**Filter fan for electrical cabinets**

**Who needs it and why**
- Panel builders need to cool cabinets with room air and keep dust and splashes out.
- Maintenance staff change the filter, often alone and with the cabinet live.

**Use**
- One person fits it from outside, without tools, pushing with 80 N at most.
- The filter is changed from outside, without tools. Nothing but the filter may come loose. The opening pull is 10 to 35 N.
- It runs continuously at -20 to +50 °C.
- Distributors sell it under their own names, so the name on the front must change without altering the rest.

**Must fit**
- Steel sheet of 1, 1.5, 2, 2.5 or 3 mm, bare or painted.
- Square cutout: 125 mm up to 2 mm sheet, 126 mm above that.
- Supply wires to 2.5 mm², and an insulated earth receptacle for a 2.8 x 0.5 mm tab (DIN 46244). The installer provides a 6 A fuse.

**Targets**
- Air: at least 50 m³/h with a clean G4 filter and a free outlet.
- Supply: 230 V, 50 Hz, 25 W at most.
- Face: 160 x 160 mm at most.
- Depth from the wall's outer face: 8 mm outside and 80 mm inside at most.
- Mass: 0.85 kg at most.
- IP54 when mounted.
- A 12 mm test finger reaches neither moving nor live parts from either side.
- Structural plastics, if used, to UL 94 V-0.

**Business**
- 60,000 a year.
- Factory cost: €15 at most.

**Maker**
- A plastics moulder with an assembly line.
- Its mould shop builds side slides but no lifters for undercuts inside a part.
- It has no motor winding line.

The designer's answer:

## What the wall and the user ask for

The cutout is 125 or 126 mm, and the sheet varies by 2 mm. The fixing must therefore keep a seal compressed on every sheet. It also has to resist the user, who pulls the front with up to 35 N. The filter must open outward while the rest stays in the wall.

Depths below count inward from the wall's outer face.

## Layout: what fits within 8 mm outside

| Choice | Option | Result |
|---|---|---|
| Air direction | Extract from the cabinet | Draws dust through every door gap; rejected |
| | Blow in through the filter | Slight overpressure keeps dust out; chosen |
| Fan | 80 mm | Scaled from the 119 mm fan: 160 x (80/119)³ = 49 m³/h before any filter; rejected |
| | 119 x 38 mm, 160 m³/h free | Leaves flow to spend on mat and grilles; chosen |
| Filter place | In front of the wall | Louvres 11.1 + squeezed mat 6.5 = 17.6 mm outside; rejected |
| | Inside the cutout | Front projects 6.1 mm at the badge when pushed home; chosen |
| Fixing | Screws | Need tools; rejected |
| | Separate spring clips | 240,000 more pieces a year to buy and fit; rejected |
| | Clips moulded into the housing | No extra pieces; chosen |
| Filter access | Loose snap-on cover | Can be dropped; rejected |
| | Hinged cover | Stays on the housing; chosen |

The inside depth is 26 mm of housing, 38 mm of fan and 5.6 mm of guard: 69.6 mm.

The fan is bought, since the maker winds no motors. A shaded-pole motor takes 19 W. An electronic motor would take less, but 25 W is allowed and the cost aim favours the simpler one.

## Holding five sheet thicknesses

Each corner of the housing has a wing about 19 mm wide and 1.5 mm thick, rooted near the back. Its crest stands 2 mm beyond the 125 mm cutout. On entry the strain is about 1.5 x 1.5 x 2 / 18.7² = 1.3%, or 1.6% with the housing 0.5 mm off centre. Whether the ABS bears this must be checked against the V-0 grade's permissible strain.

A rim on the flange stops the push. The gasket stands 1.9 mm beyond it. With one catch face at 3.6 mm, a 1 mm sheet would let the housing move out 2.6 mm and the seal would lose contact. The tips therefore have three steps, at 2, 2.6 and 3.6 mm. The squeeze is about 26% on 1 mm sheet, 40% on 1.5 mm, and 37% on 2 and 3 mm. Bare 2.5 mm sheet clears the middle step by only 0.1 mm, so it may stop at the last step and get only 0.8 / 3.5 = 23%.

The foam gives 20 kPa at 40%. Over 1,650 mm² that is 33 N, or 8 N a wing. A 35 N pull at the top louvre, levering about the flange's lower edge, adds about 16 N to each upper wing, or about 32 N to one wing if the user pulls at one end. The worst total of 40 N compares with a buckling load of about 70 N (π²EI/4L², E = 2,300 MPa, L = 20.8 mm). That holds for a straight, cool wing. On thicker sheet the wing stays bent by about 1 mm, and heat and creep lower E, so the hold isn't shown yet. It must be worked out with the grade's creep modulus at 50 °C; if it falls short, the wing must be wider or thicker, and its strain and force on entry checked again.

## A cover that opens by hand and stays on

The cover turns on two 2.2 mm bars under the flange, outside the gasket. Its jaws and lips leave a 2.0 mm throat, so they snap on and resist coming off when the cover drops.

Inside the pocket, undercuts are limited because there are no lifters. Two beads there are only 0.25 mm high, so they strip off the core. Two barbs on the cover therefore share the hold. Each snaps behind a pair of spring fingers in the flange's edge, with 0.6 mm of overlap. The user pulls the top louvre, which also carries the hooks for the beads.

## Air in, water and fingers out

Nine louvres at a 12.5 mm pitch slope down and outward. The mould halves meet between them, so the louvres cannot overlap. A level strip 0.5 mm high stays open between neighbours, and 0.8 mm over the sill. The mat stands behind these strips. Four ribs behind the louvres cut their free span to about 26 mm.

The 8 mm mat is squeezed to 6.5 mm between the cover and a collar round the vent. Water running down it reaches the pocket's floor, about 3.8 mm below the vent's lip. It leaves by two channels of 28 x 1 mm between flange and cover.

A ring grid backs the mat with slots of about 6 mm. The bought guard behind the fan has 5.4 mm gaps.

## Mains and earth

The terminal strip sits on the fan's frame, so the fan can be wired before it goes on the housing. Its screws lie in deep wells. A cranked brass tag, bolted to the aluminium frame, takes the earth receptacle. Toothed washers cut through the paint.

## Materials and processes at 60,000 a year

Die-cast aluminium would raise the roughly 110 g of mouldings to about 280 g. The product would then weigh about 0.92 kg, over the limit. Rigid PVC softens near 75 °C, a thin margin for clips that stay loaded at 50 °C. Polycarbonate would do, but costs more than the €15 aim justifies. ABS V0 is chosen.

| Piece | Material | Process | What it asks of the shape |
|---|---|---|---|
| Housing | ABS V0 | Injection moulding, two side slides | 1.6 mm walls, draft, clip slots open sideways |
| Cover | ABS V0 | Injection moulding, five small slides | Louvres that do not overlap; barbs formed through the pry notches |
| Badge | ABS V0 | Injection moulding, then hot staking | Pegs along the mould's pull |
| Gasket | Polyurethane foam | Foamed on to the housing in a mould | Flat seat, round corners |
| Filter mat | Polyester nonwoven felt | Die cutting | Plain outline |
| Rating label | Polyester film | Die cutting | Round corners |
| Earth tag | Brass C260 | Progressive stamping | One thickness, open bends |
| Fan, guard, strip, screws, nut, washers | Various | Bought | Standard holes |

A gasket ring cut from sheet would use only 9% of its 132.8 mm square. Foaming it on saves that waste and the handling of a limp ring. The separate badge lets distributors change the name without another cover mould.

## Order of assembly

1. Foam the gasket on to the housing and apply the label.
2. Fit the earth tag, terminal strip and leads to the fan.
3. Set the fan on the housing. Add guard and washers, and drive four 3.5 x 50 screws. They enter the bosses by 9.7 mm, point included.
4. Stake the badge to the cover.
5. Lay in the mat, snap the cover on at 75° and close it.
6. Test insulation, earth and air flow.

## Check against the brief

| Target | Verdict |
|---|---|
| Cutouts and sheets | Met for fit: 124 mm body, three clip steps; seal weakest on bare 2.5 mm sheet |
| Face 160 mm | Met: 145 x 145 mm |
| 8 mm outside, 80 mm inside | Met: 7.2 mm outside with the clips settled on bare 2.5 mm sheet; 69.6 mm inside |
| 0.85 kg | Met: 0.75 kg calculated |
| 50 m³/h | To be tested; estimate 61 m³/h |
| G4 filter | To be confirmed by the mat supplier's certificate |
| 230 V, 25 W | Met: 19 W rating |
| Continuous duty, -20 to +50 °C | To be tested, with the fan supplier's data |
| IP54 | To be tested, on bare 2.5 mm sheet and with level spray |
| 12 mm finger | Met: grid slots about 6 mm, guard gaps 5.4 mm, terminal openings 4.8 x 6.1 mm or smaller |
| V-0 | To be confirmed at the thinnest walls and for the bought plastics |
| Wires and earth receptacle | Wires: met, 2.5 mm² strip. Receptacle: 2.8 x 0.5 mm tab fits; 4.7 mm of room for its insulation, to be compared with the receptacle's drawing |
| Fitting without tools, 80 N | No tools: met. Force to be tested; estimate 45 N. Wings' strain on entry: to be checked against the ABS grade |
| Filter change without tools or loose pieces | No tools: met. Hinge's hold on a dropped cover: to be tested. Housing's hold in the wall at 35 N: open until the wings are worked out and tested at 50 °C |
| Opening pull 10 to 35 N | To be tested; estimate 15 to 30 N |
| Changeable name | Met: separate badge |
| €15 | Not costed; moulded clips, a standard fan and ABS serve it, but piece prices, moulds and labour must be added up before release |

Two limits come with the hinge. The open cover hangs about 141 mm below the face, so that much wall must be clear for the full swing. The wall also stops it there. On an unmounted unit only the small hinge brackets do, so the open cover must not be forced further.

design.py (build123d, millimetres) builds the pieces and their assembly, and ends with product, the parts list, where each made piece names the folder of its shop programs.

FILE: design.py
import math

from build123d import *


# Housing, cover, mat and gasket: origin in the middle of the cutout on the wall's outer face, y into the cabinet.
DRAFT = 0.5
FACE, FACE_CHAMFER = 145, 2.5
BAND_Y, FIELD_Y, PLATE_Y = -5, -4.6, -3.1  # side bands, middle field, back of the cover's plate
SKIRT = 1.5
SEAM, SEAM_R = 59, 490  # half width of the field at its widest, radius of its sides
GROOVES, GROOVE_PITCH, GROOVE_W, GROOVE_DEPTH = 33, 3.5, 1.6, 0.3
NOTCH_W = 4
OPENING, OPENING_H, CHEEK = 57.9, 115.4, 1.4  # half width, height, side walls
LOUVRES, LOUVRE_PITCH, TOP_LOUVRE_Z = 9, 12.5, 49.5
LOUVRE_RISE, NOSE_H, NOSE_W = 12, 1.5, 0.8
LOUVRE_BACK = 6.5
SILL_KNEE_Y, SILL_RISE, SILL_T = 1, 0.9, 1.2  # from its knee the sill rises like a louvre
TAB_X, TAB_Z, TAB_WINDOW, TAB_SLOT = 30, 54.6, 14, 1.2
ROOF_T, ROOF_FALL = 1.2, 0.3  # closes the top louvre to the plate
TAB_NOSE_Y, TAB_NOSE_W, TAB_FLEX = 4.7, 2, 4  # the tabs' hooks and the degrees that they give
BEAD_H = 0.25  # what the hooks click over; it must strip off a core without lifters, so catches in the flange share the hold
PLINTH_Y, PLINTH_Z, PLINTH_FOOT, PLINTH_HEAD = -6.1, 60.2, 19, 17.4
BADGE_W, BADGE_H, BADGE_T, BADGE_Z = 29.7, 9.7, 1, 66.5
PEG_D, PEG_L, PEG_PITCH, PEG_HEAD_D, PEG_HEAD_H = 1.8, 1.1, 20, 3.4, 0.75
TIES, TIE_PITCH, TIE_W, TIE_BACK = 4, 27, 1.4, 1.3  # ribs that tie the louvres together
MAT, MAT_T, MAT_SQUEEZE = 119, 8, 1.5  # plain square G4 mat
CATCH_Z = 43.5  # catches and pry notches
POST_X, POST_T, POST_W, BARB_W, BARB_H, BARB_ANGLE = 66.8, 1.2, 6, 3.8, 0.65, 40  # catch posts of the cover
FINGER_L, FINGER_T, FINGER_GAP, FINGER_FLEX = 12, (1.8, 1.2), 1, 4.5  # catch springs: root and tip thickness, degrees that they give
HINGE_X, HINGE_Y, HINGE_Z, BAR_D, HINGE_PLAY = 61.7, -2.7, -70.6, 2.2, 0.1  # hinge bars under the flange
JAW_W, JAW_T, LIP_W, BRACKET_W, SIDE_PLAY = 5.6, 1.4, 1.2, 2.6, 0.3
LIP_GRIP, HOOK_ANGLE, COVER_SWING = 0.3, 75, 180  # the knuckles' lips snap over the bars, pushed on at HOOK_ANGLE
DRAIN_X, DRAIN_Y, DRAIN_W, DRAIN_DEPTH = 22, -3.5, 28, 1  # two channels, partly in the flange and partly in the cover

BODY, DEPTH = 124, 26  # for the 125 x 125 cutout
WALL, BACK, ROOT_R = 1.6, 1.7, 0.5
FLANGE, FLANGE_Y, FLANGE_CHAMFER, RIM = 141.2, -1.6, 4, 1
WING_X, WING_TOP, WING_T, SLIT = 42, 64.5, 1.5, 1  # corner clips
WING_STEPS, STEP_H = (2, 2.6, 3.6), 0.5  # for painted sheet to 1.5, 2 and 3; over 2 the cutout is 126 x 126
SLOT_END_Y = 22.8
SEAT_Z, SEAT_T, SEAT_DRAFT = 59.3, 1, 1.5  # floors of the clip recesses, which grip the mat
VENT, VENT_R, VENT_DRAFT, COLLAR_T = 112, 37.5, 4, 1.9
GRID_RINGS, GRID_PITCH, GRID_W, GRID_DEPTH = 7, 7.2, 1.6, 7
BOSS_D, BOSS_Y, PILOT_D, PILOT_Y = 7, 13.4, 2.8, 14.6
LOCATOR_Z, LOCATOR_W, LOCATOR_H = 28, 6, 1.3
MARK, MARK_Y, MARK_Z, MARK_DEPTH = 6, 16.5, 26.5, 0.2  # shallow squares on the side walls
GASKET_IN, GASKET_W, GASKET_R, GASKET_T = 126.4, 3.2, 4, 3.5  # soft polyurethane foam, 20 kPa at 40%
LABEL_L, LABEL_W, LABEL_T, LABEL_Y = 56, 15, 0.15, 11

# Fan and guard: origin in the middle of the inlet face, z along the air stream, x toward the terminal corner.
FAN, FAN_T, FAN_R, INLET_FLANGE, OUTLET_FLANGE = 119, 38, 7, 6.8, 5.8
FAN_PITCH, FAN_HOLE = 104.8, 4.3  # hole square of a 119 mm fan
DUCT_R, FLARE_R, FLARE_L, FAN_RIB_R, DUCT_STEP_ANGLE = 59.3, 62.7, 4.5, 71, 21
BORE_R, BELL_R, HUB_R, BLADES, TIP_GAP = 56.5, 58.5, 28, 5, 1.2
STRUT_W, STRUT_T, STRUT_ANGLE = 5, 4, -14
STRIP_AT = (57.8, 10.8, 20.4)  # middle of the terminal strip's foot
STRIP_PITCH, STRIP_L, POLE_W, POLE_H = 8, 16.5, 6.2, 7.7
WELL_D, WELL_BORE, WELL_PITCH, WELL_H = 5.4, 4.2, 6.6, 13.6
INSERT_D, INSERT_BORE, INSERT_L, CLAMP_D, CLAMP_L, STRIP_HOLE = 4.4, 2.8, 11.5, 2.5, 4.5, 2.7
CLAMP_TIP_D = 1.4
EARTH_AT, EARTH_HOLE = (64.5, 8, FAN_T - OUTLET_FLANGE), 3.2
TAG_T, TAG_R, TAG_BEND_R, TAG_TIP = 0.5, 3.5, 0.5, 13
TAG_KNEE, TAG_LIFT, TAG_ANGLE = 4, 1.7, 55  # the blade lies flat, midway between flange and strip, so that an insulated receptacle has room
TAG_BLADE, DETENT_D, DETENT_AT = 2.8, 1.2, 1.6  # quick-connect tab 2.8 x 0.5, DIN 46244
WASHER_T, EARTH_NUT, FAN_WASHER = 0.4, (3, 5.5, 2.4), (3.7, 8, 0.5)
FAN_SCREW = (3.5, 50, 6.6, 2.9, 2.8)  # thread, length, head, head height, point: thread-forming, ends
EARTH_SCREW, STRIP_SCREW = (3, 10, 5.6, 2.4), (2, 10, 4, 1.6)  # ISO 7045, shanks
LEAD_EXITS = {"L": (62, -17, FAN_T - OUTLET_FLANGE), "N": (62.5, -13, FAN_T - OUTLET_FLANGE)}  # where the leads leave their strut
RING_WIRE, OUTER_RING_R = 1.6, 57
RINGS, RING_PITCH = 6, 7
LEG_WIRE, LEG_BEND_R, LEG_LIFT, LEG_ANGLE, LEG_KNEE, LEG_END = 1.8, 3.2, 2.5, 25, 63, 20

SLOPE = math.tan(math.radians(DRAFT))
SIDES = (-1, 1)
UP, DOWN = (Align.CENTER, Align.CENTER, Align.MIN), (Align.CENTER, Align.CENTER, Align.MAX)
MOUTH = BODY - 2 * WALL
SPLIT_Y = FIELD_Y + 0.6  # where the mould parts under each louvre's nose
MAT_Y = LOUVRE_BACK - 0.2
COLLAR_Y = LOUVRE_BACK + MAT_T - MAT_SQUEEZE
GRID_Y = COLLAR_Y + GRID_DEPTH
RIM_IN = GASKET_IN / 2 + GASKET_W + 0.2
FLANGE_FOOT = -RIM_IN - RIM
BORE = BAR_D / 2 + HINGE_PLAY
BAR_L = JAW_W + 2 * (LIP_W + SIDE_PLAY)
SCREW_R = FAN_PITCH / math.sqrt(2)
CLAMP_TIP_Z = (POLE_H - math.sqrt(INSERT_BORE**2 - CLAMP_TIP_D**2)) / 2  # the clamp screws are turned down
LOUVRE_LEVELS = [TOP_LOUVRE_Z - k * LOUVRE_PITCH for k in range(LOUVRES)]
SILL = [(FIELD_Y, -OPENING_H / 2), (SILL_KNEE_Y, SILL_RISE - OPENING_H / 2), (LOUVRE_BACK, SILL_RISE - OPENING_H / 2 + LOUVRE_BACK - SILL_KNEE_Y)]
CEILING = MOUTH / 2 - (TAB_NOSE_Y - PLATE_Y) * SLOPE
ROOF_Z = OPENING_H / 2 - ROOF_FALL
ROOF_Y = FIELD_Y - NOSE_H + ROOF_Z - TOP_LOUVRE_Z  # where the top louvre meets the roof


def inward(y):
    """The plane at depth y that looks into the cabinet."""
    return Plane((0, y, 0), x_dir=(-1, 0, 0), z_dir=(0, 1, 0))


def outward(y):
    """The plane at depth y that looks out of the cabinet."""
    return Plane.XZ.offset(-y)


def half_body(y):
    return BODY / 2 - (y - FLANGE_Y) * SLOPE


def seat(y):
    """The height of the mat's seat at depth y."""
    return SEAT_Z - (y - PLATE_Y) * math.tan(math.radians(SEAT_DRAFT))


def octagon(size, corner):
    with BuildSketch() as outline:
        Rectangle(size, size)
        chamfer(outline.vertices(), corner)
    return outline.sketch


def barrel(half_width, height):
    """An outline whose sides run parallel to the curved edges of the side bands."""
    radius = SEAM_R - SEAM + half_width
    x, z = half_width - radius + math.sqrt(radius**2 - height**2 / 4), height / 2
    with BuildSketch() as outline:
        with BuildLine():
            ThreePointArc((x, -z), (half_width, 0), (x, z))
            Line((x, z), (-x, z))
            ThreePointArc((-x, z), (-half_width, 0), (-x, -z))
            Line((-x, -z), (x, -z))
        make_face()
    return outline.sketch


def weather_side():
    """The room in front of the louvres, up to the line from each louvre's rear edge to the nose above it."""
    edge = OPENING_H / 2
    line = [(-10, -edge), *SILL]
    for z in LOUVRE_LEVELS[:0:-1]:
        line += [(SPLIT_Y, z), (LOUVRE_BACK, z + LOUVRE_RISE)]
    line += [(SPLIT_Y, TOP_LOUVRE_Z), (ROOF_Y + 1, ROOF_Z), (ROOF_Y, ROOF_Z), (FIELD_Y, edge), (-10, edge)]
    with BuildPart() as room:
        with BuildSketch(Plane.YZ):
            Polygon(*line, align=None)
        extrude(amount=FACE / 2, both=True)
    return room.part


def tab_slots():
    """The U-shaped slots that leave two tabs of the top louvre sprung from the plate."""
    height = MOUTH / 2 - TAB_Z
    with BuildPart() as slots:
        with BuildSketch(inward(PLATE_Y)):
            with Locations((-TAB_X, TAB_Z), (TAB_X, TAB_Z)):
                Rectangle(TAB_WINDOW, height, align=(Align.CENTER, Align.MIN))
                with Locations((0, TAB_SLOT)):
                    Rectangle(TAB_WINDOW - 2 * TAB_SLOT, height, align=(Align.CENTER, Align.MIN), mode=Mode.SUBTRACT)
        extrude(amount=LOUVRE_BACK - PLATE_Y)
    return slots.part


def louvre_block():
    """Nine louvres at 45 degrees, the sill and the roof, between two curved side walls."""
    deep, weather, top = LOUVRE_BACK - FIELD_Y, weather_side(), OPENING_H / 2 + ROOF_T
    with BuildPart() as before:
        with BuildSketch(inward(FIELD_Y)):
            add(barrel(OPENING, FACE))
        extrude(amount=deep, taper=DRAFT)
        add(weather, mode=Mode.INTERSECT)
    with BuildPart() as behind:
        with BuildSketch(outward(LOUVRE_BACK)):
            add(barrel(OPENING + 0.15, FACE))
        extrude(amount=deep, taper=DRAFT)
        add(weather, mode=Mode.SUBTRACT)
    with BuildPart() as blades:
        with BuildSketch(Plane.YZ) as section:
            with Locations(*[(0, z) for z in LOUVRE_LEVELS[1:]]):
                Polygon((FIELD_Y, 0), (FIELD_Y + NOSE_W, 0), (LOUVRE_BACK, deep - NOSE_W), (LOUVRE_BACK, LOUVRE_RISE),
                        (FIELD_Y - NOSE_H + LOUVRE_RISE, LOUVRE_RISE), (FIELD_Y, NOSE_H), align=None)
            Polygon((FIELD_Y, TOP_LOUVRE_Z), (FIELD_Y + NOSE_W, TOP_LOUVRE_Z), (ROOF_Y + NOSE_H + NOSE_W, ROOF_Z), (ROOF_Y, ROOF_Z),
                    (FIELD_Y, TOP_LOUVRE_Z + NOSE_H), align=None)
            noses = section.vertices().group_by(Axis.X)[0].sort_by(Axis.Y)
            fillet(noses[1::2], 2)
            fillet(noses[::2], 0.5)
            Polygon((FIELD_Y, OPENING_H / 2), (ROOF_Y, ROOF_Z), (ROOF_Y + NOSE_H + NOSE_W, ROOF_Z), (LOUVRE_BACK, ROOF_Z + 0.05),
                    (LOUVRE_BACK, top - ROOF_FALL), (FIELD_Y, top), align=None)
            Polygon(*[(y, z - SILL_T * k) for (y, z), k in zip(SILL, (1, 1, 2))], *SILL[::-1], align=None)
        extrude(amount=SEAM, both=True)
        with BuildSketch(inward(FIELD_Y)):
            add(barrel(OPENING + CHEEK / 2, FACE))
        extrude(amount=deep, mode=Mode.INTERSECT)
    with BuildPart() as ties:  # in the lee of the louvres
        with BuildSketch(inward(SPLIT_Y)):
            with Locations((0, LOUVRE_LEVELS[-1] + 0.3)):
                with GridLocations(TIE_PITCH, 1, TIES, 1):
                    Rectangle(TIE_W, ROOF_Z - LOUVRE_LEVELS[-1] - 0.8, align=(Align.CENTER, Align.MIN))
        extrude(amount=LOUVRE_BACK + TIE_BACK - SPLIT_Y, taper=DRAFT)
        add(weather, mode=Mode.SUBTRACT)
    with BuildPart() as block:
        with BuildSketch(inward(FIELD_Y)):  # side walls
            add(barrel(OPENING + CHEEK, OPENING_H + 0.2))
        extrude(amount=deep, taper=DRAFT)
        add(before.part, mode=Mode.SUBTRACT)
        add(behind.part, mode=Mode.SUBTRACT)
        add(blades.part)
        add(ties.part)
        add(tab_slots(), mode=Mode.SUBTRACT)
        for side in SIDES:  # the tabs' hooks, which also keep the shut cover down on its hinge
            with BuildSketch(Plane.YZ.offset(side * TAB_X)):
                with Locations((TAB_NOSE_Y, CEILING - 0.03)):
                    foot = ROOF_Z + ROOF_T / 2 - CEILING
                    Polygon((-0.9, foot), (1.6, foot), (1.6, -0.9), (0.3, 0), (0, 0), (-0.8, -0.6), align=None)
            extrude(amount=TAB_NOSE_W / 2, both=True)
    return block.part


def catch_post():
    """Behind the right pry notch: a post whose barb snaps behind two spring fingers of the flange."""
    face, hold = POST_X + POST_T, FLANGE_Y + BARB_H / math.tan(math.radians(BARB_ANGLE))
    with BuildPart() as post:
        with BuildSketch(Plane.XY.offset(CATCH_Z)):
            Polygon((POST_X, PLATE_Y), (face, PLATE_Y), (face, -0.1), (POST_X + 0.3, -0.1), (POST_X, -0.5), align=None)
        extrude(amount=POST_W / 2, both=True)
        with BuildSketch(Plane.XY.offset(CATCH_Z)):
            Polygon((face, FLANGE_Y), (face + BARB_H, hold), (face + BARB_H, hold + 0.1), (face, -0.1), align=None)
        extrude(amount=BARB_W / 2, both=True)
    return post.part


def knuckle_room():
    """What the right knuckle takes out of plate and skirt: room for the bar and its brackets, but for a lip on each side of the jaw."""
    with BuildPart() as room:
        with BuildSketch(Plane.YZ.offset(HINGE_X)):
            with Locations((HINGE_Y - BORE, HINGE_Z)):
                Rectangle(4 * BORE, 4 * BORE, align=(Align.MIN, Align.MAX))
        extrude(amount=BAR_L / 2 + BRACKET_W + SIDE_PLAY, both=True)
        with Locations(*[(HINGE_X + side * (JAW_W + LIP_W) / 2, HINGE_Y - BAR_D / 2 + LIP_GRIP, HINGE_Z) for side in SIDES]):
            Box(LIP_W, BAR_D, 8 * BORE, align=(Align.CENTER, Align.MAX, Align.CENTER), mode=Mode.SUBTRACT)
        with Locations((HINGE_X, HINGE_Y, HINGE_Z)):
            Cylinder(BORE, BAR_L + 2 * (BRACKET_W + SIDE_PLAY), rotation=(0, 90, 0))
    return room.part


def drains():
    """Water that runs down the mat leaves between flange and cover, and through the bottom skirt."""
    with BuildPart() as room:
        with BuildSketch(inward(DRAIN_Y)):
            with Locations((-DRAIN_X, -SEAT_Z), (DRAIN_X, -SEAT_Z)):
                Rectangle(DRAIN_W, FACE / 2 - SEAT_Z + 2, align=(Align.CENTER, Align.MAX))
        extrude(amount=DRAIN_DEPTH)
        with BuildSketch(inward(PLATE_Y)):
            with Locations((-DRAIN_X, HINGE_Z), (DRAIN_X, HINGE_Z)):
                Rectangle(DRAIN_W, FACE / 2 + HINGE_Z + 2, align=(Align.CENTER, Align.MAX))
        extrude(amount=-PLATE_Y)
    return room.part


def make_cover():
    block, post, room, drain = louvre_block(), catch_post(), knuckle_room(), drains()
    with BuildPart() as cover:
        with BuildSketch(outward(0)):
            add(octagon(FACE, FACE_CHAMFER))
        extrude(amount=-BAND_Y, taper=1)
        with BuildSketch(outward(0)):
            add(octagon(FACE - 2 * SKIRT, FACE_CHAMFER - 0.8))
        extrude(amount=-PLATE_Y, taper=1, mode=Mode.SUBTRACT)
        with BuildSketch(Plane.YZ):  # the bottom edge is rounded about the hinge, to swing clear of the wall
            with Locations((HINGE_Y, HINGE_Z)):
                Rectangle(-3 * HINGE_Y, -2 * HINGE_Y, align=(Align.CENTER, Align.MAX))
                Circle(-HINGE_Y, mode=Mode.SUBTRACT)
        extrude(amount=FACE, both=True, mode=Mode.SUBTRACT)
        with BuildSketch(Plane.YZ):  # grooves of the side bands
            with Locations((BAND_Y, 0)):
                with GridLocations(1, GROOVE_PITCH, 1, GROOVES):
                    Trapezoid(GROOVE_W + 2 * GROOVE_DEPTH, 2 * GROOVE_DEPTH, 45, rotation=-90)
        extrude(amount=FACE, both=True, mode=Mode.SUBTRACT)
        with BuildSketch(outward(FIELD_Y)):  # sunk field
            add(barrel(SEAM, FACE + 2))
        extrude(amount=1, mode=Mode.SUBTRACT)
        with BuildSketch(inward(FIELD_Y)):
            add(barrel(OPENING + CHEEK / 2, OPENING_H))
        extrude(amount=PLATE_Y - FIELD_Y, mode=Mode.SUBTRACT)
        with BuildSketch(inward(PLATE_Y)):  # pry notches
            with Locations((-FACE / 2, CATCH_Z), (FACE / 2, CATCH_Z)):
                Rectangle(4 * SKIRT, NOTCH_W)
        extrude(amount=-PLATE_Y, mode=Mode.SUBTRACT)
        for y in (FIELD_Y, PLINTH_Y):  # badge plinth
            proud, top = FIELD_Y - y, FACE / 2 + y * math.tan(math.radians(1))
            with BuildSketch(outward(y)):
                Polygon((proud - PLINTH_FOOT, PLINTH_Z + proud / 5), (PLINTH_FOOT - proud, PLINTH_Z + proud / 5),
                        (PLINTH_HEAD - proud, top), (proud - PLINTH_HEAD, top), align=None)
        loft(ruled=True)
        with BuildSketch(inward(PLINTH_Y)):
            with Locations((0, BADGE_Z)):
                Rectangle(BADGE_W + 0.4, BADGE_H + 0.4)
        extrude(amount=BADGE_T, taper=2, mode=Mode.SUBTRACT)
        with Locations(inward(PLATE_Y) * Pos(0, BADGE_Z)):  # peg holes
            with GridLocations(PEG_PITCH, 1, 2, 1):
                CounterBoreHole(PEG_D / 2 + 0.1, PEG_HEAD_D / 2 + 0.3, PLATE_Y - PLINTH_Y - BADGE_T - PEG_L, PLATE_Y - PLINTH_Y)
        add(block)
        add([post, post.mirror(Plane.YZ)])
        add([room, room.mirror(Plane.YZ), drain], mode=Mode.SUBTRACT)
        for side in SIDES:  # jaws that reach round behind the hinge bars
            with BuildSketch(Plane.YZ.offset(side * HINGE_X)):
                with Locations((HINGE_Y, HINGE_Z)):
                    Circle(BORE + JAW_T)
                    Circle(BORE, mode=Mode.SUBTRACT)
                    Rectangle(2 * BORE, 4 * BORE, align=(Align.CENTER, Align.MAX), mode=Mode.SUBTRACT)
                with Locations((PLATE_Y, -FACE / 2)):
                    Rectangle(-PLATE_Y, FACE, align=Align.MIN, mode=Mode.INTERSECT)
            extrude(amount=JAW_W / 2, both=True)
    return cover.part


def make_badge(staked=True):
    """Its two pegs are staked hot behind the cover's plate."""
    with BuildPart() as badge:
        with BuildSketch():
            Rectangle(BADGE_W, BADGE_H)
        extrude(amount=BADGE_T, taper=2)
        with GridLocations(PEG_PITCH, 1, 2, 1):  # pegs
            Cylinder(PEG_D / 2, PEG_L, align=DOWN)
            with Locations((0, 0, -PEG_L)):
                head = PEG_HEAD_D if staked else PEG_D
                Cylinder(head / 2, PEG_HEAD_H * (PEG_HEAD_D / head)**2, align=DOWN)
    return badge.part


def make_mat():
    with BuildPart() as mat:
        with BuildSketch():
            RectangleRounded(MAT, MAT, 1)
        extrude(amount=MAT_T)
    return mat.part


def wing_clip():
    """The upper right corner clip: its ramp, the slot under and before its wing, and the slit that frees the wing's inner edge."""
    crest, above, end = WING_STEPS[-1] + 0.5, WING_TOP + 0.5, BODY / 2 + 0.5
    root = WING_TOP + (half_body(DEPTH) - WING_TOP) * (SLOT_END_Y - crest) / (DEPTH - crest)
    with BuildPart() as ramp:
        with BuildSketch(Plane.YZ.offset(WING_X)):
            Polygon((0, MOUTH / 2), (DEPTH, MOUTH / 2), (DEPTH, half_body(DEPTH)), (crest, WING_TOP), (0, WING_TOP), align=None)
        extrude(amount=end - WING_X)
    # The stepped tip: one riser bears on the back of the sheet, and the tread before it on the cutout's edge
    stairs = [(y, WING_TOP - (len(WING_STEPS) - k - up) * STEP_H) for k, y in enumerate(WING_STEPS) for up in (0, 1)]
    with BuildPart() as slot:
        for x in (WING_X, end):
            flare = (x - WING_X) * SLOPE
            with BuildSketch(Plane.YZ.offset(x)):
                floor = [(y, seat(y) + SEAT_T + (end - x) * SLOPE) for y in (FLANGE_Y, SLOT_END_Y)]
                under = [(y, z - WING_T + flare - 0.1) for y, z in ((SLOT_END_Y, root), (crest, WING_TOP), (WING_STEPS[0], WING_TOP - 0.1))]
                Polygon(*floor, *under, *stairs[1:-1], (WING_STEPS[-1], above), (FLANGE_Y, above), align=None)
        loft(ruled=True)
    with BuildPart() as slit:
        with BuildSketch(Plane.XY.offset(above)):
            Polygon((WING_X, 0), (WING_X + SLIT, 0), (WING_X + SLIT + DEPTH * SLOPE, DEPTH), (WING_X - DEPTH * SLOPE, DEPTH), align=None)
        extrude(amount=root - WING_T - above)
    return ramp.part, slot.part, slit.part


def four_corners(shape):
    pair = [shape, shape.mirror(Plane.YZ)]
    return pair + [half.mirror(Plane.XY) for half in pair]


def hinge_bar():
    """The right hinge bar between two brackets, outside the gasket."""
    with BuildPart() as bar:
        with BuildSketch(Plane.YZ):
            with Locations((PLATE_Y, FLANGE_FOOT)):
                Rectangle(HINGE_Y + BORE - PLATE_Y, FLANGE_FOOT - HINGE_Z, align=(Align.MIN, Align.MAX))
        extrude(amount=BAR_L / 2 + BRACKET_W, both=True)
        with Locations((0, HINGE_Y, HINGE_Z)):
            Box(BAR_L, 4 * BAR_D, 4 * BAR_D, mode=Mode.SUBTRACT)
            Cylinder(BAR_D / 2, BAR_L + 2 * BRACKET_W, rotation=(0, 90, 0))
    return Pos(HINGE_X, 0, 0) * bar.part


def catch_fingers():
    """The right catch: two spring fingers, tip to tip in the flange's edge, and the window that they stand in, outside the gasket."""
    inner, nose, tip = FLANGE / 2 - FINGER_T[0], POST_X + POST_T + 0.05, FINGER_GAP / 2
    with BuildPart() as window:
        with BuildSketch(inward(PLATE_Y)):
            with Locations((-RIM_IN, CATCH_Z)):
                RectangleRounded(2 * (inner - RIM_IN) + FINGER_T[0], 2 * FINGER_L, 0.8, align=(Align.MAX, Align.CENTER))
        extrude(amount=-PLATE_Y)
    with BuildPart() as finger:
        with BuildSketch(outward(-0.1)) as outline:
            Polygon((inner, tip), (inner + FINGER_T[1], tip), (FLANGE / 2, FINGER_L), (FLANGE / 2, FINGER_L + 3), (RIM_IN, FINGER_L + 3),
                    (RIM_IN, FINGER_L), (inner, FINGER_L), align=None)
            fillet(outline.vertices().sort_by_distance((inner, FINGER_L))[0], 0.8)
        extrude(amount=-0.1 - PLATE_Y)
        with BuildSketch(Plane.XY.offset(tip)):
            Polygon((inner, PLATE_Y), (inner, FLANGE_Y + (inner - nose) / math.tan(math.radians(BARB_ANGLE))), (nose, FLANGE_Y), (nose, FLANGE_Y - 0.25), align=None)
        extrude(amount=NOTCH_W / 2, dir=(0, 0, 1))
    return window.part, [Pos(0, 0, CATCH_Z) * half for half in (finger.part, finger.part.mirror(Plane.XY))]


def grid():
    """Rings parallel to the vent, on eight spokes, that back the mat; slots of about 6 keep fingers from the blades."""
    with BuildPart() as ribs:
        for k in range(1, GRID_RINGS + 1):
            size, radius = VENT - 2 * k * GRID_PITCH, max(VENT_R - k * GRID_PITCH, 1)
            with BuildSketch(outward(GRID_Y)):
                RectangleRounded(size + 2 * GRID_W, size + 2 * GRID_W, radius + GRID_W)
                RectangleRounded(size, size, radius, mode=Mode.SUBTRACT)
            extrude(amount=GRID_DEPTH, taper=1)
        with BuildSketch(outward(GRID_Y)):
            with PolarLocations(size / 2 + 2 * GRID_W, 4, 45):
                Rectangle(BODY / 2, GRID_W, align=(Align.MIN, Align.CENTER))
        extrude(amount=GRID_DEPTH, taper=1)
        for angle in (0, 90):
            with BuildSketch(outward(GRID_Y)):
                Rectangle(BODY, GRID_W, rotation=angle)
            extrude(amount=GRID_DEPTH, taper=1)
        with BuildSketch(inward(COLLAR_Y)):
            RectangleRounded(VENT + COLLAR_T, VENT + COLLAR_T, VENT_R + COLLAR_T / 2)
        extrude(amount=GRID_DEPTH, mode=Mode.INTERSECT)
    return ribs.part


def make_housing():
    (ramp, slot, slit), (window, fingers) = wing_clip(), catch_fingers()
    ribs, bar, drain, floor = grid(), hinge_bar(), drains(), DEPTH - BACK
    with BuildPart() as pocket:
        for y in (PLATE_Y, floor):
            with BuildSketch(inward(y)) as outline:
                width = MOUTH - 2 * (y - PLATE_Y) * SLOPE
                Rectangle(width, 2 * seat(y))
                Rectangle(width - MOUTH + 2 * (WING_X - WALL), width)
                fillet(outline.vertices(), ROOT_R)
        loft(ruled=True)
    with BuildPart() as housing:
        with BuildSketch(inward(FLANGE_Y)):
            Rectangle(FLANGE, BODY)
        extrude(amount=DEPTH - FLANGE_Y, taper=DRAFT)
        add(four_corners(ramp))
        with BuildSketch(inward(FLANGE_Y)):
            Rectangle(BODY, FLANGE)
        extrude(amount=DEPTH - FLANGE_Y, taper=DRAFT, mode=Mode.INTERSECT)
        add(four_corners(slot), mode=Mode.SUBTRACT)
        add(four_corners(slit), mode=Mode.SUBTRACT)
        with BuildSketch(outward(FLANGE_Y)) as flange:
            with Locations((0, FLANGE_FOOT)):
                Rectangle(FLANGE, FLANGE / 2 - FLANGE_FOOT, align=(Align.CENTER, Align.MIN))
            chamfer(flange.vertices().group_by(Axis.Y)[-1], FLANGE_CHAMFER)
        extrude(amount=FLANGE_Y - PLATE_Y)
        with BuildSketch(inward(FLANGE_Y)):  # rim that limits the gasket's squeeze
            RectangleRounded(2 * (RIM_IN + RIM), 2 * (RIM_IN + RIM), GASKET_R + 0.2 + RIM)
            RectangleRounded(2 * RIM_IN, 2 * RIM_IN, GASKET_R + 0.2, mode=Mode.SUBTRACT)
            for low, high in ((CATCH_Z - FINGER_L - 3, WING_TOP + 1), (-WING_TOP - 1, -SEAT_Z)):
                with Locations((0, low)):
                    Rectangle(FACE, high - low, align=(Align.CENTER, Align.MIN), mode=Mode.SUBTRACT)
        extrude(amount=-FLANGE_Y)
        add(pocket.part, mode=Mode.SUBTRACT)
        with BuildSketch(outward(floor)):  # collar that the mat seals on
            RectangleRounded(VENT + 2 * COLLAR_T, VENT + 2 * COLLAR_T, VENT_R + COLLAR_T)
        extrude(amount=floor - COLLAR_Y, taper=1)
        for way, depth, draft in ((outward, GRID_DEPTH, VENT_DRAFT), (inward, DEPTH - GRID_Y, 1)):  # the vent's lip sheds drops toward the drains
            with BuildSketch(way(GRID_Y)):
                RectangleRounded(VENT, VENT, VENT_R)
            extrude(amount=depth, taper=-draft, mode=Mode.SUBTRACT)
        add(ribs)
        with BuildSketch(outward(floor)):  # screw bosses
            with GridLocations(FAN_PITCH, FAN_PITCH, 2, 2):
                Circle(BOSS_D / 2)
        extrude(amount=floor - BOSS_Y, taper=1)
        fillet(housing.edges().filter_by_position(Axis.Y, floor - 0.01, floor + 0.01), ROOT_R - 0.1)
        with BuildSketch(outward(DEPTH)):  # pilot holes on the fan's 104.8 square
            with GridLocations(FAN_PITCH, FAN_PITCH, 2, 2):
                Circle(PILOT_D / 2)
        extrude(amount=DEPTH - PILOT_Y, taper=DRAFT, mode=Mode.SUBTRACT)
        chamfer(housing.edges(Select.LAST).filter_by(GeomType.CIRCLE).group_by(Axis.Y)[-1], 0.4)
        add([window, window.mirror(Plane.YZ), drain], mode=Mode.SUBTRACT)
        for shape in (*fingers, bar):
            add([shape, shape.mirror(Plane.YZ)])
        with Locations(*[(side * TAB_X, TAB_NOSE_Y - 0.7, CEILING - BEAD_H + 0.8) for side in SIDES]):  # beads for the tabs' hooks
            Cylinder(0.8, 3 * TAB_NOSE_W, rotation=(0, 90, 0))
        with BuildSketch(inward(DEPTH)):  # tabs that locate the fan
            inner, outer = FAN / 2 + 0.2, half_body(DEPTH)
            with GridLocations(inner + outer, 2 * LOCATOR_Z, 2, 2):
                Rectangle(outer - inner, LOCATOR_W)
        extrude(amount=LOCATOR_H, taper=DRAFT)
        with Locations(*[(side * half_body(MARK_Y), MARK_Y, up * MARK_Z) for side in SIDES for up in SIDES]):
            Box(2 * MARK_DEPTH, MARK, MARK, mode=Mode.SUBTRACT)
    return housing.part


def make_gasket():
    """A round-topped bead, foamed on to the back of the flange."""
    with BuildPart() as gasket:
        with BuildSketch(inward(FLANGE_Y)):
            RectangleRounded(GASKET_IN + 2 * GASKET_W, GASKET_IN + 2 * GASKET_W, GASKET_R)
            RectangleRounded(GASKET_IN, GASKET_IN, GASKET_R - GASKET_W, mode=Mode.SUBTRACT)
        extrude(amount=GASKET_T)
        fillet(gasket.edges().group_by(Axis.Y)[-1], GASKET_W / 2 - 0.1)
    return gasket.part


def make_label():
    with BuildPart() as label:
        with BuildSketch():
            RectangleRounded(LABEL_W, LABEL_L, 0.5)
        extrude(amount=LABEL_T)
    return label.part


def make_guard():
    """Bought: wire rings welded on four hairpins, whose eyes lie on the fan's 104.8 square."""
    foot = LEG_KNEE + LEG_LIFT / math.tan(math.radians(LEG_ANGLE))
    with BuildPart() as leg:
        with BuildLine() as path:
            for y in (-LEG_BEND_R, LEG_BEND_R):
                FilletPolyline((LEG_END, y, LEG_LIFT), (LEG_KNEE, y, LEG_LIFT), (foot, y, 0), (SCREW_R, y, 0), radius=LEG_BEND_R)
            CenterArc((SCREW_R, 0), LEG_BEND_R, -90, 180)
        with BuildSketch(Plane.YZ.offset(LEG_END)):
            with Locations((-LEG_BEND_R, LEG_LIFT)):
                Circle(LEG_WIRE / 2)
        sweep(path=path.wire())
    with BuildPart() as guard:
        with Locations((0, 0, LEG_LIFT + (LEG_WIRE + RING_WIRE) / 2 - 0.3)):
            for k in range(RINGS):
                Torus(OUTER_RING_R - k * RING_PITCH, RING_WIRE / 2)
        with PolarLocations(0, 4):
            add(leg.part)
    return guard.part


def make_earth_tag():
    """An eye and a cranked blade."""
    run = TAG_LIFT / math.tan(math.radians(TAG_ANGLE))
    with BuildPart() as tag:
        with BuildSketch(Plane.XZ):
            with BuildLine() as middle:
                FilletPolyline((-TAG_R, TAG_T / 2), (TAG_KNEE, TAG_T / 2), (TAG_KNEE + run, TAG_T / 2 + TAG_LIFT), (TAG_TIP, TAG_T / 2 + TAG_LIFT),
                               radius=TAG_BEND_R + TAG_T / 2)
            trace(middle.wire(), TAG_T)
        extrude(amount=TAG_R, both=True)
        with BuildSketch() as outline:
            Circle(TAG_R)
            Rectangle(TAG_TIP, TAG_BLADE, align=(Align.MIN, Align.CENTER))
            fillet(outline.vertices().group_by(Axis.X)[-1], 0.5)
            Circle(EARTH_HOLE / 2, mode=Mode.SUBTRACT)
            with Locations((TAG_TIP - DETENT_AT, 0)):
                Circle(DETENT_D / 2, mode=Mode.SUBTRACT)
        extrude(amount=TAG_LIFT + TAG_T, mode=Mode.INTERSECT)
    return tag.part


def make_fan_frame():
    """Bought: frame of the 119 x 119 x 38 shaded-pole fan, with the motor's base and the terminal seat."""
    inner = FAN_T - OUTLET_FLANGE
    with BuildPart() as frame:
        with BuildSketch(Plane.XZ):
            Polygon((0, INLET_FLANGE), (FLARE_R, INLET_FLANGE), (DUCT_R, INLET_FLANGE + FLARE_L),
                    (DUCT_R, inner - FLARE_L), (FLARE_R, inner), (0, inner), align=None)
        revolve(axis=Axis.Z)
        with BuildSketch():
            Rectangle(2 * FAN_RIB_R, 2)
            Rectangle(2, 2 * FAN_RIB_R)
        extrude(amount=FAN_T)
        with BuildSketch():
            Rectangle(FAN, FAN, rotation=45)
        extrude(amount=FAN_T, mode=Mode.INTERSECT)
        for z, thickness in ((0, INLET_FLANGE), (inner, OUTLET_FLANGE)):
            with BuildSketch(Plane.XY.offset(z)):
                RectangleRounded(FAN, FAN, FAN_R, rotation=45)
            extrude(amount=thickness)
        with Locations(Rot(0, 0, DUCT_STEP_ANGLE) * Pos(DUCT_R + 2.2, 0, INLET_FLANGE)):  # shallow step in the duct below the strip
            Box(6, 4, 8, align=UP, mode=Mode.SUBTRACT)
        with Locations(STRIP_AT):  # terminal seat, with a ledge that keeps the strip from turning
            Box(4, STRIP_L, 2 * STRIP_PITCH + 2, align=(Align.MAX, Align.CENTER, Align.CENTER))
            with Locations((0, 0, -(STRIP_PITCH + POLE_W) / 2 - 0.9)):
                Box(3, STRIP_L, 1.6)
        with Locations((STRIP_AT[0], STRIP_AT[1] - 1, inner)):
            Box(8, STRIP_L + 8, inner - STRIP_AT[2] + (STRIP_PITCH + POLE_W) / 2 + 0.1, align=(Align.MIN, Align.CENTER, Align.MAX), mode=Mode.SUBTRACT)
        with BuildSketch(Plane.XZ):  # air duct
            Polygon((0, 0), (BELL_R, 0), (BORE_R, INLET_FLANGE), (BORE_R, inner), (BELL_R, FAN_T), (0, FAN_T), align=None)
        revolve(axis=Axis.Z, mode=Mode.SUBTRACT)
        with BuildSketch(Plane.XY.offset(FAN_T - STRUT_T)):  # motor's base and struts
            Circle(HUB_R)
            with PolarLocations(FLARE_R / 2, 4, STRUT_ANGLE):
                Rectangle(FLARE_R, STRUT_W)
        extrude(amount=STRUT_T)
        with Locations((0, 0, FAN_T)):
            with PolarLocations(SCREW_R, 4):
                Hole(FAN_HOLE / 2)
        with Locations((*EARTH_AT[:2], FAN_T)):  # hole for the M3 earth screw
            Hole(EARTH_HOLE / 2, OUTLET_FLANGE)
        with Locations(Location(STRIP_AT, (0, 90, 0))):  # M2 for the strip
            Hole(1, 4)
    return frame.part


def make_fan_rotor():
    """Bought: outer rotor with five blades."""
    low, high = 1, FAN_T - STRUT_T - 0.5
    middle = (low + high) / 2
    with BuildPart() as blade:
        for radius, lean in ((HUB_R - 8, 52), (BORE_R, 30)):
            cos, sin = math.cos(math.radians(lean)), math.sin(math.radians(lean))
            half = (high - low - 4) / sin / 2
            with BuildSketch(Plane((radius, 0, middle), x_dir=(0, cos, -sin), z_dir=(-1, 0, 0))):
                with BuildLine():
                    ThreePointArc((-half, 0), (0, half / 8 + 1.5), (half, 0))
                    ThreePointArc((half, 0), (0, half / 8), (-half, 0))
                make_face()
        loft()
        with Locations((0, 0, middle)):
            Cylinder(BORE_R - TIP_GAP, high - low - 1, mode=Mode.INTERSECT)
    with BuildPart() as rotor:
        with Locations((0, 0, middle)):
            Cylinder(HUB_R, high - low)
        fillet(rotor.edges().group_by(Axis.Z)[0], 2)
        with PolarLocations(0, BLADES):
            add(blade.part)
    return rotor.part


def make_strip_body():
    """Bought: two-pole terminal strip, 2.5 mm2, pitch 8."""
    with BuildPart() as body:
        Box(STRIP_PITCH, 5, POLE_H, align=UP)
        with GridLocations(STRIP_PITCH, 1, 2, 1):
            Box(POLE_W, STRIP_L, POLE_H, align=UP)
        with GridLocations(STRIP_PITCH, WELL_PITCH, 2, 2):
            Cylinder(WELL_D / 2, WELL_H, align=UP)
        with Locations((0, 0, POLE_H / 2)):
            with GridLocations(STRIP_PITCH, 1, 2, 1):
                Cylinder(INSERT_D / 2 + 0.03, STRIP_L, rotation=(90, 0, 0), mode=Mode.SUBTRACT)
            with GridLocations(STRIP_PITCH, STRIP_L, 2, 2):  # wire mouths
                Box(POLE_W - 1.4, STRIP_L - INSERT_L - 1, POLE_H - 1.6, mode=Mode.SUBTRACT)
            with GridLocations(STRIP_PITCH, WELL_PITCH, 2, 2):
                Cylinder(WELL_BORE / 2, WELL_H, align=UP, mode=Mode.SUBTRACT)
        Hole(STRIP_HOLE / 2)
    return body.part


def make_strip_inserts():
    with BuildPart() as inserts:
        with Locations((0, 0, POLE_H / 2)):
            with GridLocations(STRIP_PITCH, 1, 2, 1):
                Cylinder(INSERT_D / 2, INSERT_L, rotation=(90, 0, 0))
                Cylinder(INSERT_BORE / 2, INSERT_L, rotation=(90, 0, 0), mode=Mode.SUBTRACT)
            with GridLocations(STRIP_PITCH, WELL_PITCH, 2, 2):
                Cylinder(CLAMP_D / 2 + 0.03, INSERT_D, align=UP, mode=Mode.SUBTRACT)
    return inserts.part


def make_strip_screws():
    with BuildPart() as screws:
        with GridLocations(STRIP_PITCH, WELL_PITCH, 2, 2):
            with Locations((0, 0, CLAMP_TIP_Z)):
                Cylinder(CLAMP_D / 2, CLAMP_L, align=UP)
                chamfer(screws.edges(Select.LAST).group_by(Axis.Z)[0], (CLAMP_D - CLAMP_TIP_D) / 2)
                with Locations((0, 0, CLAMP_L)):
                    Cylinder(WELL_BORE / 2 - 0.2, 1.6, align=UP)
                with Locations((0, 0, CLAMP_L + 1.6)):
                    Box(WELL_BORE, 0.7, 1.6, mode=Mode.SUBTRACT)
    return screws.part


def make_pan_screw(d, length, head_d, head_h, point=0.0):
    """Bought: pan head screw with a cross recess."""
    with BuildPart() as screw:
        Cylinder(head_d / 2, head_h, align=UP)
        fillet(screw.edges().group_by(Axis.Z)[-1], head_h / 2)
        Cylinder(d / 2, length - point, align=DOWN)
        if point:
            with Locations((0, 0, -length)):
                Cone(d / 10, d / 2, point, align=UP)
        with BuildSketch(Plane.XY.offset(head_h)):
            Rectangle(d, d / 4)
            Rectangle(d / 4, d)
        extrude(amount=-head_h / 2, mode=Mode.SUBTRACT)
    return screw.part


def make_toothed_washer():
    """Bought: DIN 6797 A, M3."""
    with BuildPart() as washer:
        with BuildSketch():
            Circle(3)
            Circle(1.6, mode=Mode.SUBTRACT)
            with PolarLocations(3, 6):
                Rectangle(1.2, 1, mode=Mode.SUBTRACT)
        extrude(amount=WASHER_T)
    return washer.part


def make_washer(bore, d, thickness):
    """Bought: plain washer."""
    with BuildPart() as washer:
        Cylinder(d / 2, thickness, align=UP)
        Hole(bore / 2)
    return washer.part


def make_nut(d, flats, height):
    """Bought: ISO 4032."""
    with BuildPart() as nut:
        with BuildSketch():
            RegularPolygon(flats / 2, 6, major_radius=False, rotation=30)
            Circle(d / 2, mode=Mode.SUBTRACT)
        extrude(amount=height)
    return nut.part


if __name__ == "__main__":
    wall = Pos(0, 0, FACE / 2)
    fan = wall * Plane((0, DEPTH, 0), x_dir=(1, 0, 1), z_dir=(0, 1, 0)).location
    strip = fan * Plane(STRIP_AT, x_dir=(0, 0, -1), z_dir=(1, 0, 0)).location
    earth = fan * Plane(EARTH_AT, x_dir=(0, 1, 0), z_dir=(0, 0, -1)).location
    earth_head = earth * Pos(0, 0, -OUTLET_FLANGE) * Rot(180, 0, 0)
    corners = [fan * Rot(0, 0, 90 * k) for k in range(4)]
    side = wall * Pos(half_body(LABEL_Y), LABEL_Y) * Rot(0, 0, DRAFT) * Plane.YZ.location
    toothed, washer, fan_screw = make_toothed_washer(), make_washer(*FAN_WASHER), make_pan_screw(*FAN_SCREW)
    assembly = Compound(children=[
        wall * make_housing(),  # Housing-1
        wall * make_gasket(),  # Gasket-1
        side * make_label(),  # Rating label-1
        wall * make_cover(),  # Cover-1
        wall * outward(PLINTH_Y + BADGE_T).location * Pos(0, BADGE_Z) * make_badge(),  # Badge-1
        wall * inward(MAT_Y).location * make_mat(),  # Filter mat-1
        fan * make_fan_frame(),  # Fan frame-1
        fan * make_fan_rotor(),  # Fan rotor-1
        strip * make_strip_body(),  # Terminal strip body-1
        strip * make_strip_inserts(),  # Terminal strip inserts-1
        strip * make_strip_screws(),  # Terminal strip screws-1
        strip * Pos(0, 0, POLE_H) * make_pan_screw(*STRIP_SCREW),  # Strip fixing screw-1
        earth * toothed,  # Toothed washer-1
        earth * Pos(0, 0, WASHER_T) * make_earth_tag(),  # Earth tag-1
        earth * Pos(0, 0, WASHER_T + TAG_T) * make_nut(*EARTH_NUT),  # Earth nut-1
        earth_head * toothed,  # Toothed washer-2
        earth_head * Pos(0, 0, WASHER_T) * make_pan_screw(*EARTH_SCREW),  # Earth screw-1
        fan * Pos(0, 0, FAN_T + LEG_WIRE / 2) * make_guard(),  # Finger guard-1
        *[corner * Pos(SCREW_R, 0, FAN_T + LEG_WIRE) * washer for corner in corners],  # Washer
        *[corner * Pos(SCREW_R, 0, FAN_T + LEG_WIRE + FAN_WASHER[2]) * fan_screw for corner in corners],  # Fan screw
    ])

    def point(place, *local):
        return list((place * Pos(*local)).position)

    def way(place, *local):
        return list((place * Pos(*local)).position - place.position)

    GREY = "#dadcd9 plastic"
    FAN_UNIT = "mains axial fan 119 x 119 x 38, 230 V 19 W, 160 m3/h, shaded pole, impedance protected, with terminal seat and earth hole for M3"
    STRIP_UNIT = "screw terminal block with deep wells, 2 poles, pitch 8, 2.5 mm2, 450 V, 24 A"
    wells = [(x * STRIP_PITCH / 2, y * WELL_PITCH / 2) for x in SIDES for y in SIDES]
    pivot = {"at": point(wall, 0, HINGE_Y, HINGE_Z), "axis": [1, 0, 0]}
    springs = [{"name": f"{half} {hand} catch", "of": "Housing-1", "range": [0, FINGER_FLEX], "axis": [0, -sign * up, 0],
                "at": point(wall, sign * (FLANGE - FINGER_T[0]) / 2, FLANGE_Y, CATCH_Z + up * (FINGER_L - 0.8)),
                "box": [[sign * (FLANGE / 2 - 1) - 2, PLATE_Y - 1, CATCH_Z + (up - 1) * (FINGER_L - 0.8) / 2],
                        [sign * (FLANGE / 2 - 1) + 2, 0, CATCH_Z + (up + 1) * (FINGER_L - 0.8) / 2]]}
               for hand, sign in zip(("left", "right"), SIDES) for half, up in zip(("lower", "upper"), SIDES)]
    tabs = [{"name": f"{hand} tab", "of": "Cover-1", "range": [0, TAB_FLEX], "at": point(wall, sign * TAB_X, PLATE_Y, (OPENING_H + ROOF_T) / 2), "axis": [-1, 0, 0],
             "box": [[sign * TAB_X - (TAB_WINDOW - TAB_SLOT) / 2, PLATE_Y + 0.1, TAB_Z + TAB_SLOT / 2], [sign * TAB_X + (TAB_WINDOW - TAB_SLOT) / 2, LOUVRE_BACK + 1, BODY / 2]]}
            for hand, sign in zip(("left", "right"), SIDES)]
    catches = {limb["name"]: limb["range"][1] for limb in springs + tabs}
    product = {
        "name": "Enclosure filter fan",
        "yearly": 60000,
        "pieces": {
            "Housing": {"folder": "housing", "material": "ABS V0", "finish": GREY},
            "Cover": {"folder": "cover", "material": "ABS V0", "finish": GREY},
            "Badge": {"folder": "badge", "material": "ABS V0", "finish": GREY, "set": True},
            "Filter mat": {"folder": "filter_mat", "material": "felt", "finish": "white felt"},  # polyester nonwoven
            "Gasket": {"folder": "gasket", "material": "foam", "finish": "dark grey foam"},
            "Rating label": {"folder": "rating_label", "material": "polyester film", "finish": "white plastic"},
            "Earth tag": {"folder": "earth_tag", "material": "brass C260", "finish": "brass"},
            "Finger guard": {"bought": "wire finger guard for 119 mm fans, holes on 104.8, gaps 5.4", "material": "chromed steel wire", "finish": "chrome", "grams": 34},
            "Fan frame": {"bought": FAN_UNIT, "material": "die-cast aluminium", "finish": "black paint", "grams": 335, "threads": [
                {"male": False, "d": 2, "pitch": 0.4, "from": STRIP_AT, "to": [STRIP_AT[0] - 2.4, *STRIP_AT[1:]]}]},
            "Fan rotor": {"bought": FAN_UNIT, "material": "steel hub with pa6 blades", "finish": "black plastic", "grams": 205},
            "Terminal strip body": {"bought": STRIP_UNIT, "material": "pa6", "finish": "white plastic", "grams": 1.8},
            "Terminal strip inserts": {"bought": STRIP_UNIT, "material": "brass", "finish": "brass", "grams": 1.9, "threads": [
                {"male": False, "d": CLAMP_D, "pitch": 0.45, "from": [*at, (POLE_H + INSERT_BORE) / 2], "to": [*at, (POLE_H + INSERT_D) / 2]} for at in wells]},
            "Terminal strip screws": {"bought": STRIP_UNIT, "material": "zinc steel", "finish": "zinc steel", "grams": 0.8, "threads": [
                {"male": True, "d": CLAMP_D, "pitch": 0.45, "from": [*at, CLAMP_TIP_Z], "to": [*at, CLAMP_TIP_Z + CLAMP_L]} for at in wells]},
            "Strip fixing screw": {"bought": "ISO7045 M2x10"},  # with a locking patch on its thread
            "Earth screw": {"bought": "ISO7045 M3x10"},
            "Earth nut": {"bought": "ISO4032 M3"},
            "Toothed washer": {"bought": "toothed lock washer DIN 6797 A 3.2", "material": "spring steel", "finish": "zinc steel", "grams": 0.05},
            "Washer": {"bought": "plain washer DIN 125 A 3.7", "material": "zinc steel", "finish": "zinc steel", "grams": 0.15},
            "Fan screw": {"bought": "TAPPING 3.5x50"},
        },
        "bodies": {"frame": ["Housing-1"], "cover": ["Cover-1", "Badge-1"], "rotor": ["Fan rotor-1"]},
        "joins": [
            ["Gasket-1", "Housing-1", "overmould"],
            ["Rating label-1", "Housing-1", "glue"],
            ["Badge-1", "Cover-1", "stake"],
            ["Cover-1", "Housing-1", "snap"],  # its knuckles on the hinge bars
            ["Filter mat-1", "Housing-1", "rests"],  # it stands on the lower seats, lightly wedged under the upper ones
        ],
        # Pulled off its catches, the cover swings down about the hinge bars until it hangs against the cabinet's wall.
        "joints": [
            {"name": "fan", "type": "hinge", "on": "frame", "moves": "rotor", "at": point(fan, 0, 0, 0), "axis": [0, 1, 0]},
            {"name": "cover", "type": "hinge", "on": "frame", "moves": "cover", **pivot, "range": [0, COVER_SWING], "after": catches,
             "holds_by": ["Cover-1", "Housing-1"]},
        ],
        "limbs": springs + tabs,
        "stops": [{"joint": "cover", "at": at, "between": ["Cover-1", "Housing-1"]} for at in (0, COVER_SWING)],
        "order": [
            {"group": "fan", "steps": [
                {"put": ["Fan frame-1", "Fan rotor-1"]},
                {"put": ["Toothed washer-2"], "from": [0, 1, 0], "travel": 10},
                {"put": ["Earth screw-1"], "from": [0, 1, 0], "travel": 20},
                *[{"put": [name], "path": [way(fan, 0, 0, -8), way(fan, 25, 0, 0)]} for name in ("Toothed washer-1", "Earth tag-1", "Earth nut-1")],
                {"put": ["Terminal strip body-1", "Terminal strip inserts-1", "Terminal strip screws-1"], "from": way(fan, 1, 0, 0), "travel": 30},
                {"put": ["Strip fixing screw-1"], "from": way(fan, 1, 0, 0), "travel": 30}]},
            {"group": "front", "steps": [{"put": ["Cover-1"]}, {"put": ["Badge-1"], "from": [0, -1, 0], "travel": 10}]},
            {"put": ["Housing-1"]},
            {"put": ["Gasket-1"], "in_place": "poured"},
            {"put": ["Rating label-1"], "from": [1, 0, 0], "travel": 15},
            {"put": ["@fan"], "from": [0, 1, 0], "travel": 20},
            {"put": ["Finger guard-1"], "from": [0, 1, 0], "travel": 15},
            {"put": [f"Washer-{k}" for k in range(1, 5)], "from": [0, 1, 0], "travel": 15},
            {"put": [f"Fan screw-{k}" for k in range(1, 5)], "from": [0, 1, 0], "travel": 60},
            {"put": ["Filter mat-1"], "from": [0, -1, 0], "travel": 25},
            {"put": ["@front"], "turn": {**pivot, "angle": HOOK_ANGLE}, "from": way(Rot(HOOK_ANGLE, 0, 0), 0, 0, 1), "travel": 25},
        ],
        "harnesses": [{
            "name": "Motor leads", "after": "Strip fixing screw-1",
            "ends": {
                **{f"motor {net}": {"on": "Fan frame-1", "by": "lead", "at": point(fan, *at), "out": [0, -1, 0]} for net, at in LEAD_EXITS.items()},
                **{f"pole {net}": {"on": "Terminal strip inserts-1", "by": "ferrule", "at": point(strip, x, -INSERT_L / 2, POLE_H / 2), "out": way(strip, 0, -1, 0)}
                   for net, x in (("L", STRIP_PITCH / 2), ("N", -STRIP_PITCH / 2))}},
            "runs": [{"via": [f"motor {net}", length, f"pole {net}"], "cover": "sleeve"} for net, length in (("L", 28), ("N", 19))],
            "wires": [[net, f"motor {net}.1", f"pole {net}.1", "AWG22 black", 0.12] for net in LEAD_EXITS]}],
        # The installer brings live and neutral to the strip through a 6 A fuse, and earth to the tag or, with a ring lug, under the head of its screw.
        "spec": {
            "size": [FACE, 75, FACE], "grams": 750, "volts": 230, "amps": 0.12, "hz": 50, "ka": 1.5, "watts": 19, "watts_lost": 19,
            "cooling": "forced air", "ip": 54,
            "mates": [["Housing-1", "cutout 125"], ["Housing-1", "holes 104.8"], ["Earth tag-1", "tab 2.8"]],
            "swap": {"pull": [0, -1, 0], "grip": "Filter mat-1", "release": "cover", "live": False, "tools": False},
            "flows": [{"of": "air", "bar": 0.0006, "in": point(wall, 0, FIELD_Y + 1, -OPENING_H / 2 + 4), "out": point(wall, 0, DEPTH + FAN_T, OUTER_RING_R - 1.5 * RING_PITCH)}],
        },
        "show": [
            {"move": {"fan": 1080}, "seconds": 1.4, "steady": True},
            {"move": catches, "seconds": 0.2},
            {"move": {"cover": COVER_SWING}, "seconds": 1.4},
            {"move": {"cover": 0}, "seconds": 1.4},
            {"move": dict.fromkeys(catches, 0), "seconds": 0.2},
            {"move": {"fan": 2160}, "seconds": 1.4, "steady": True},
        ],
        "stands": False,
        "mounted": ["Housing-1"],
    }
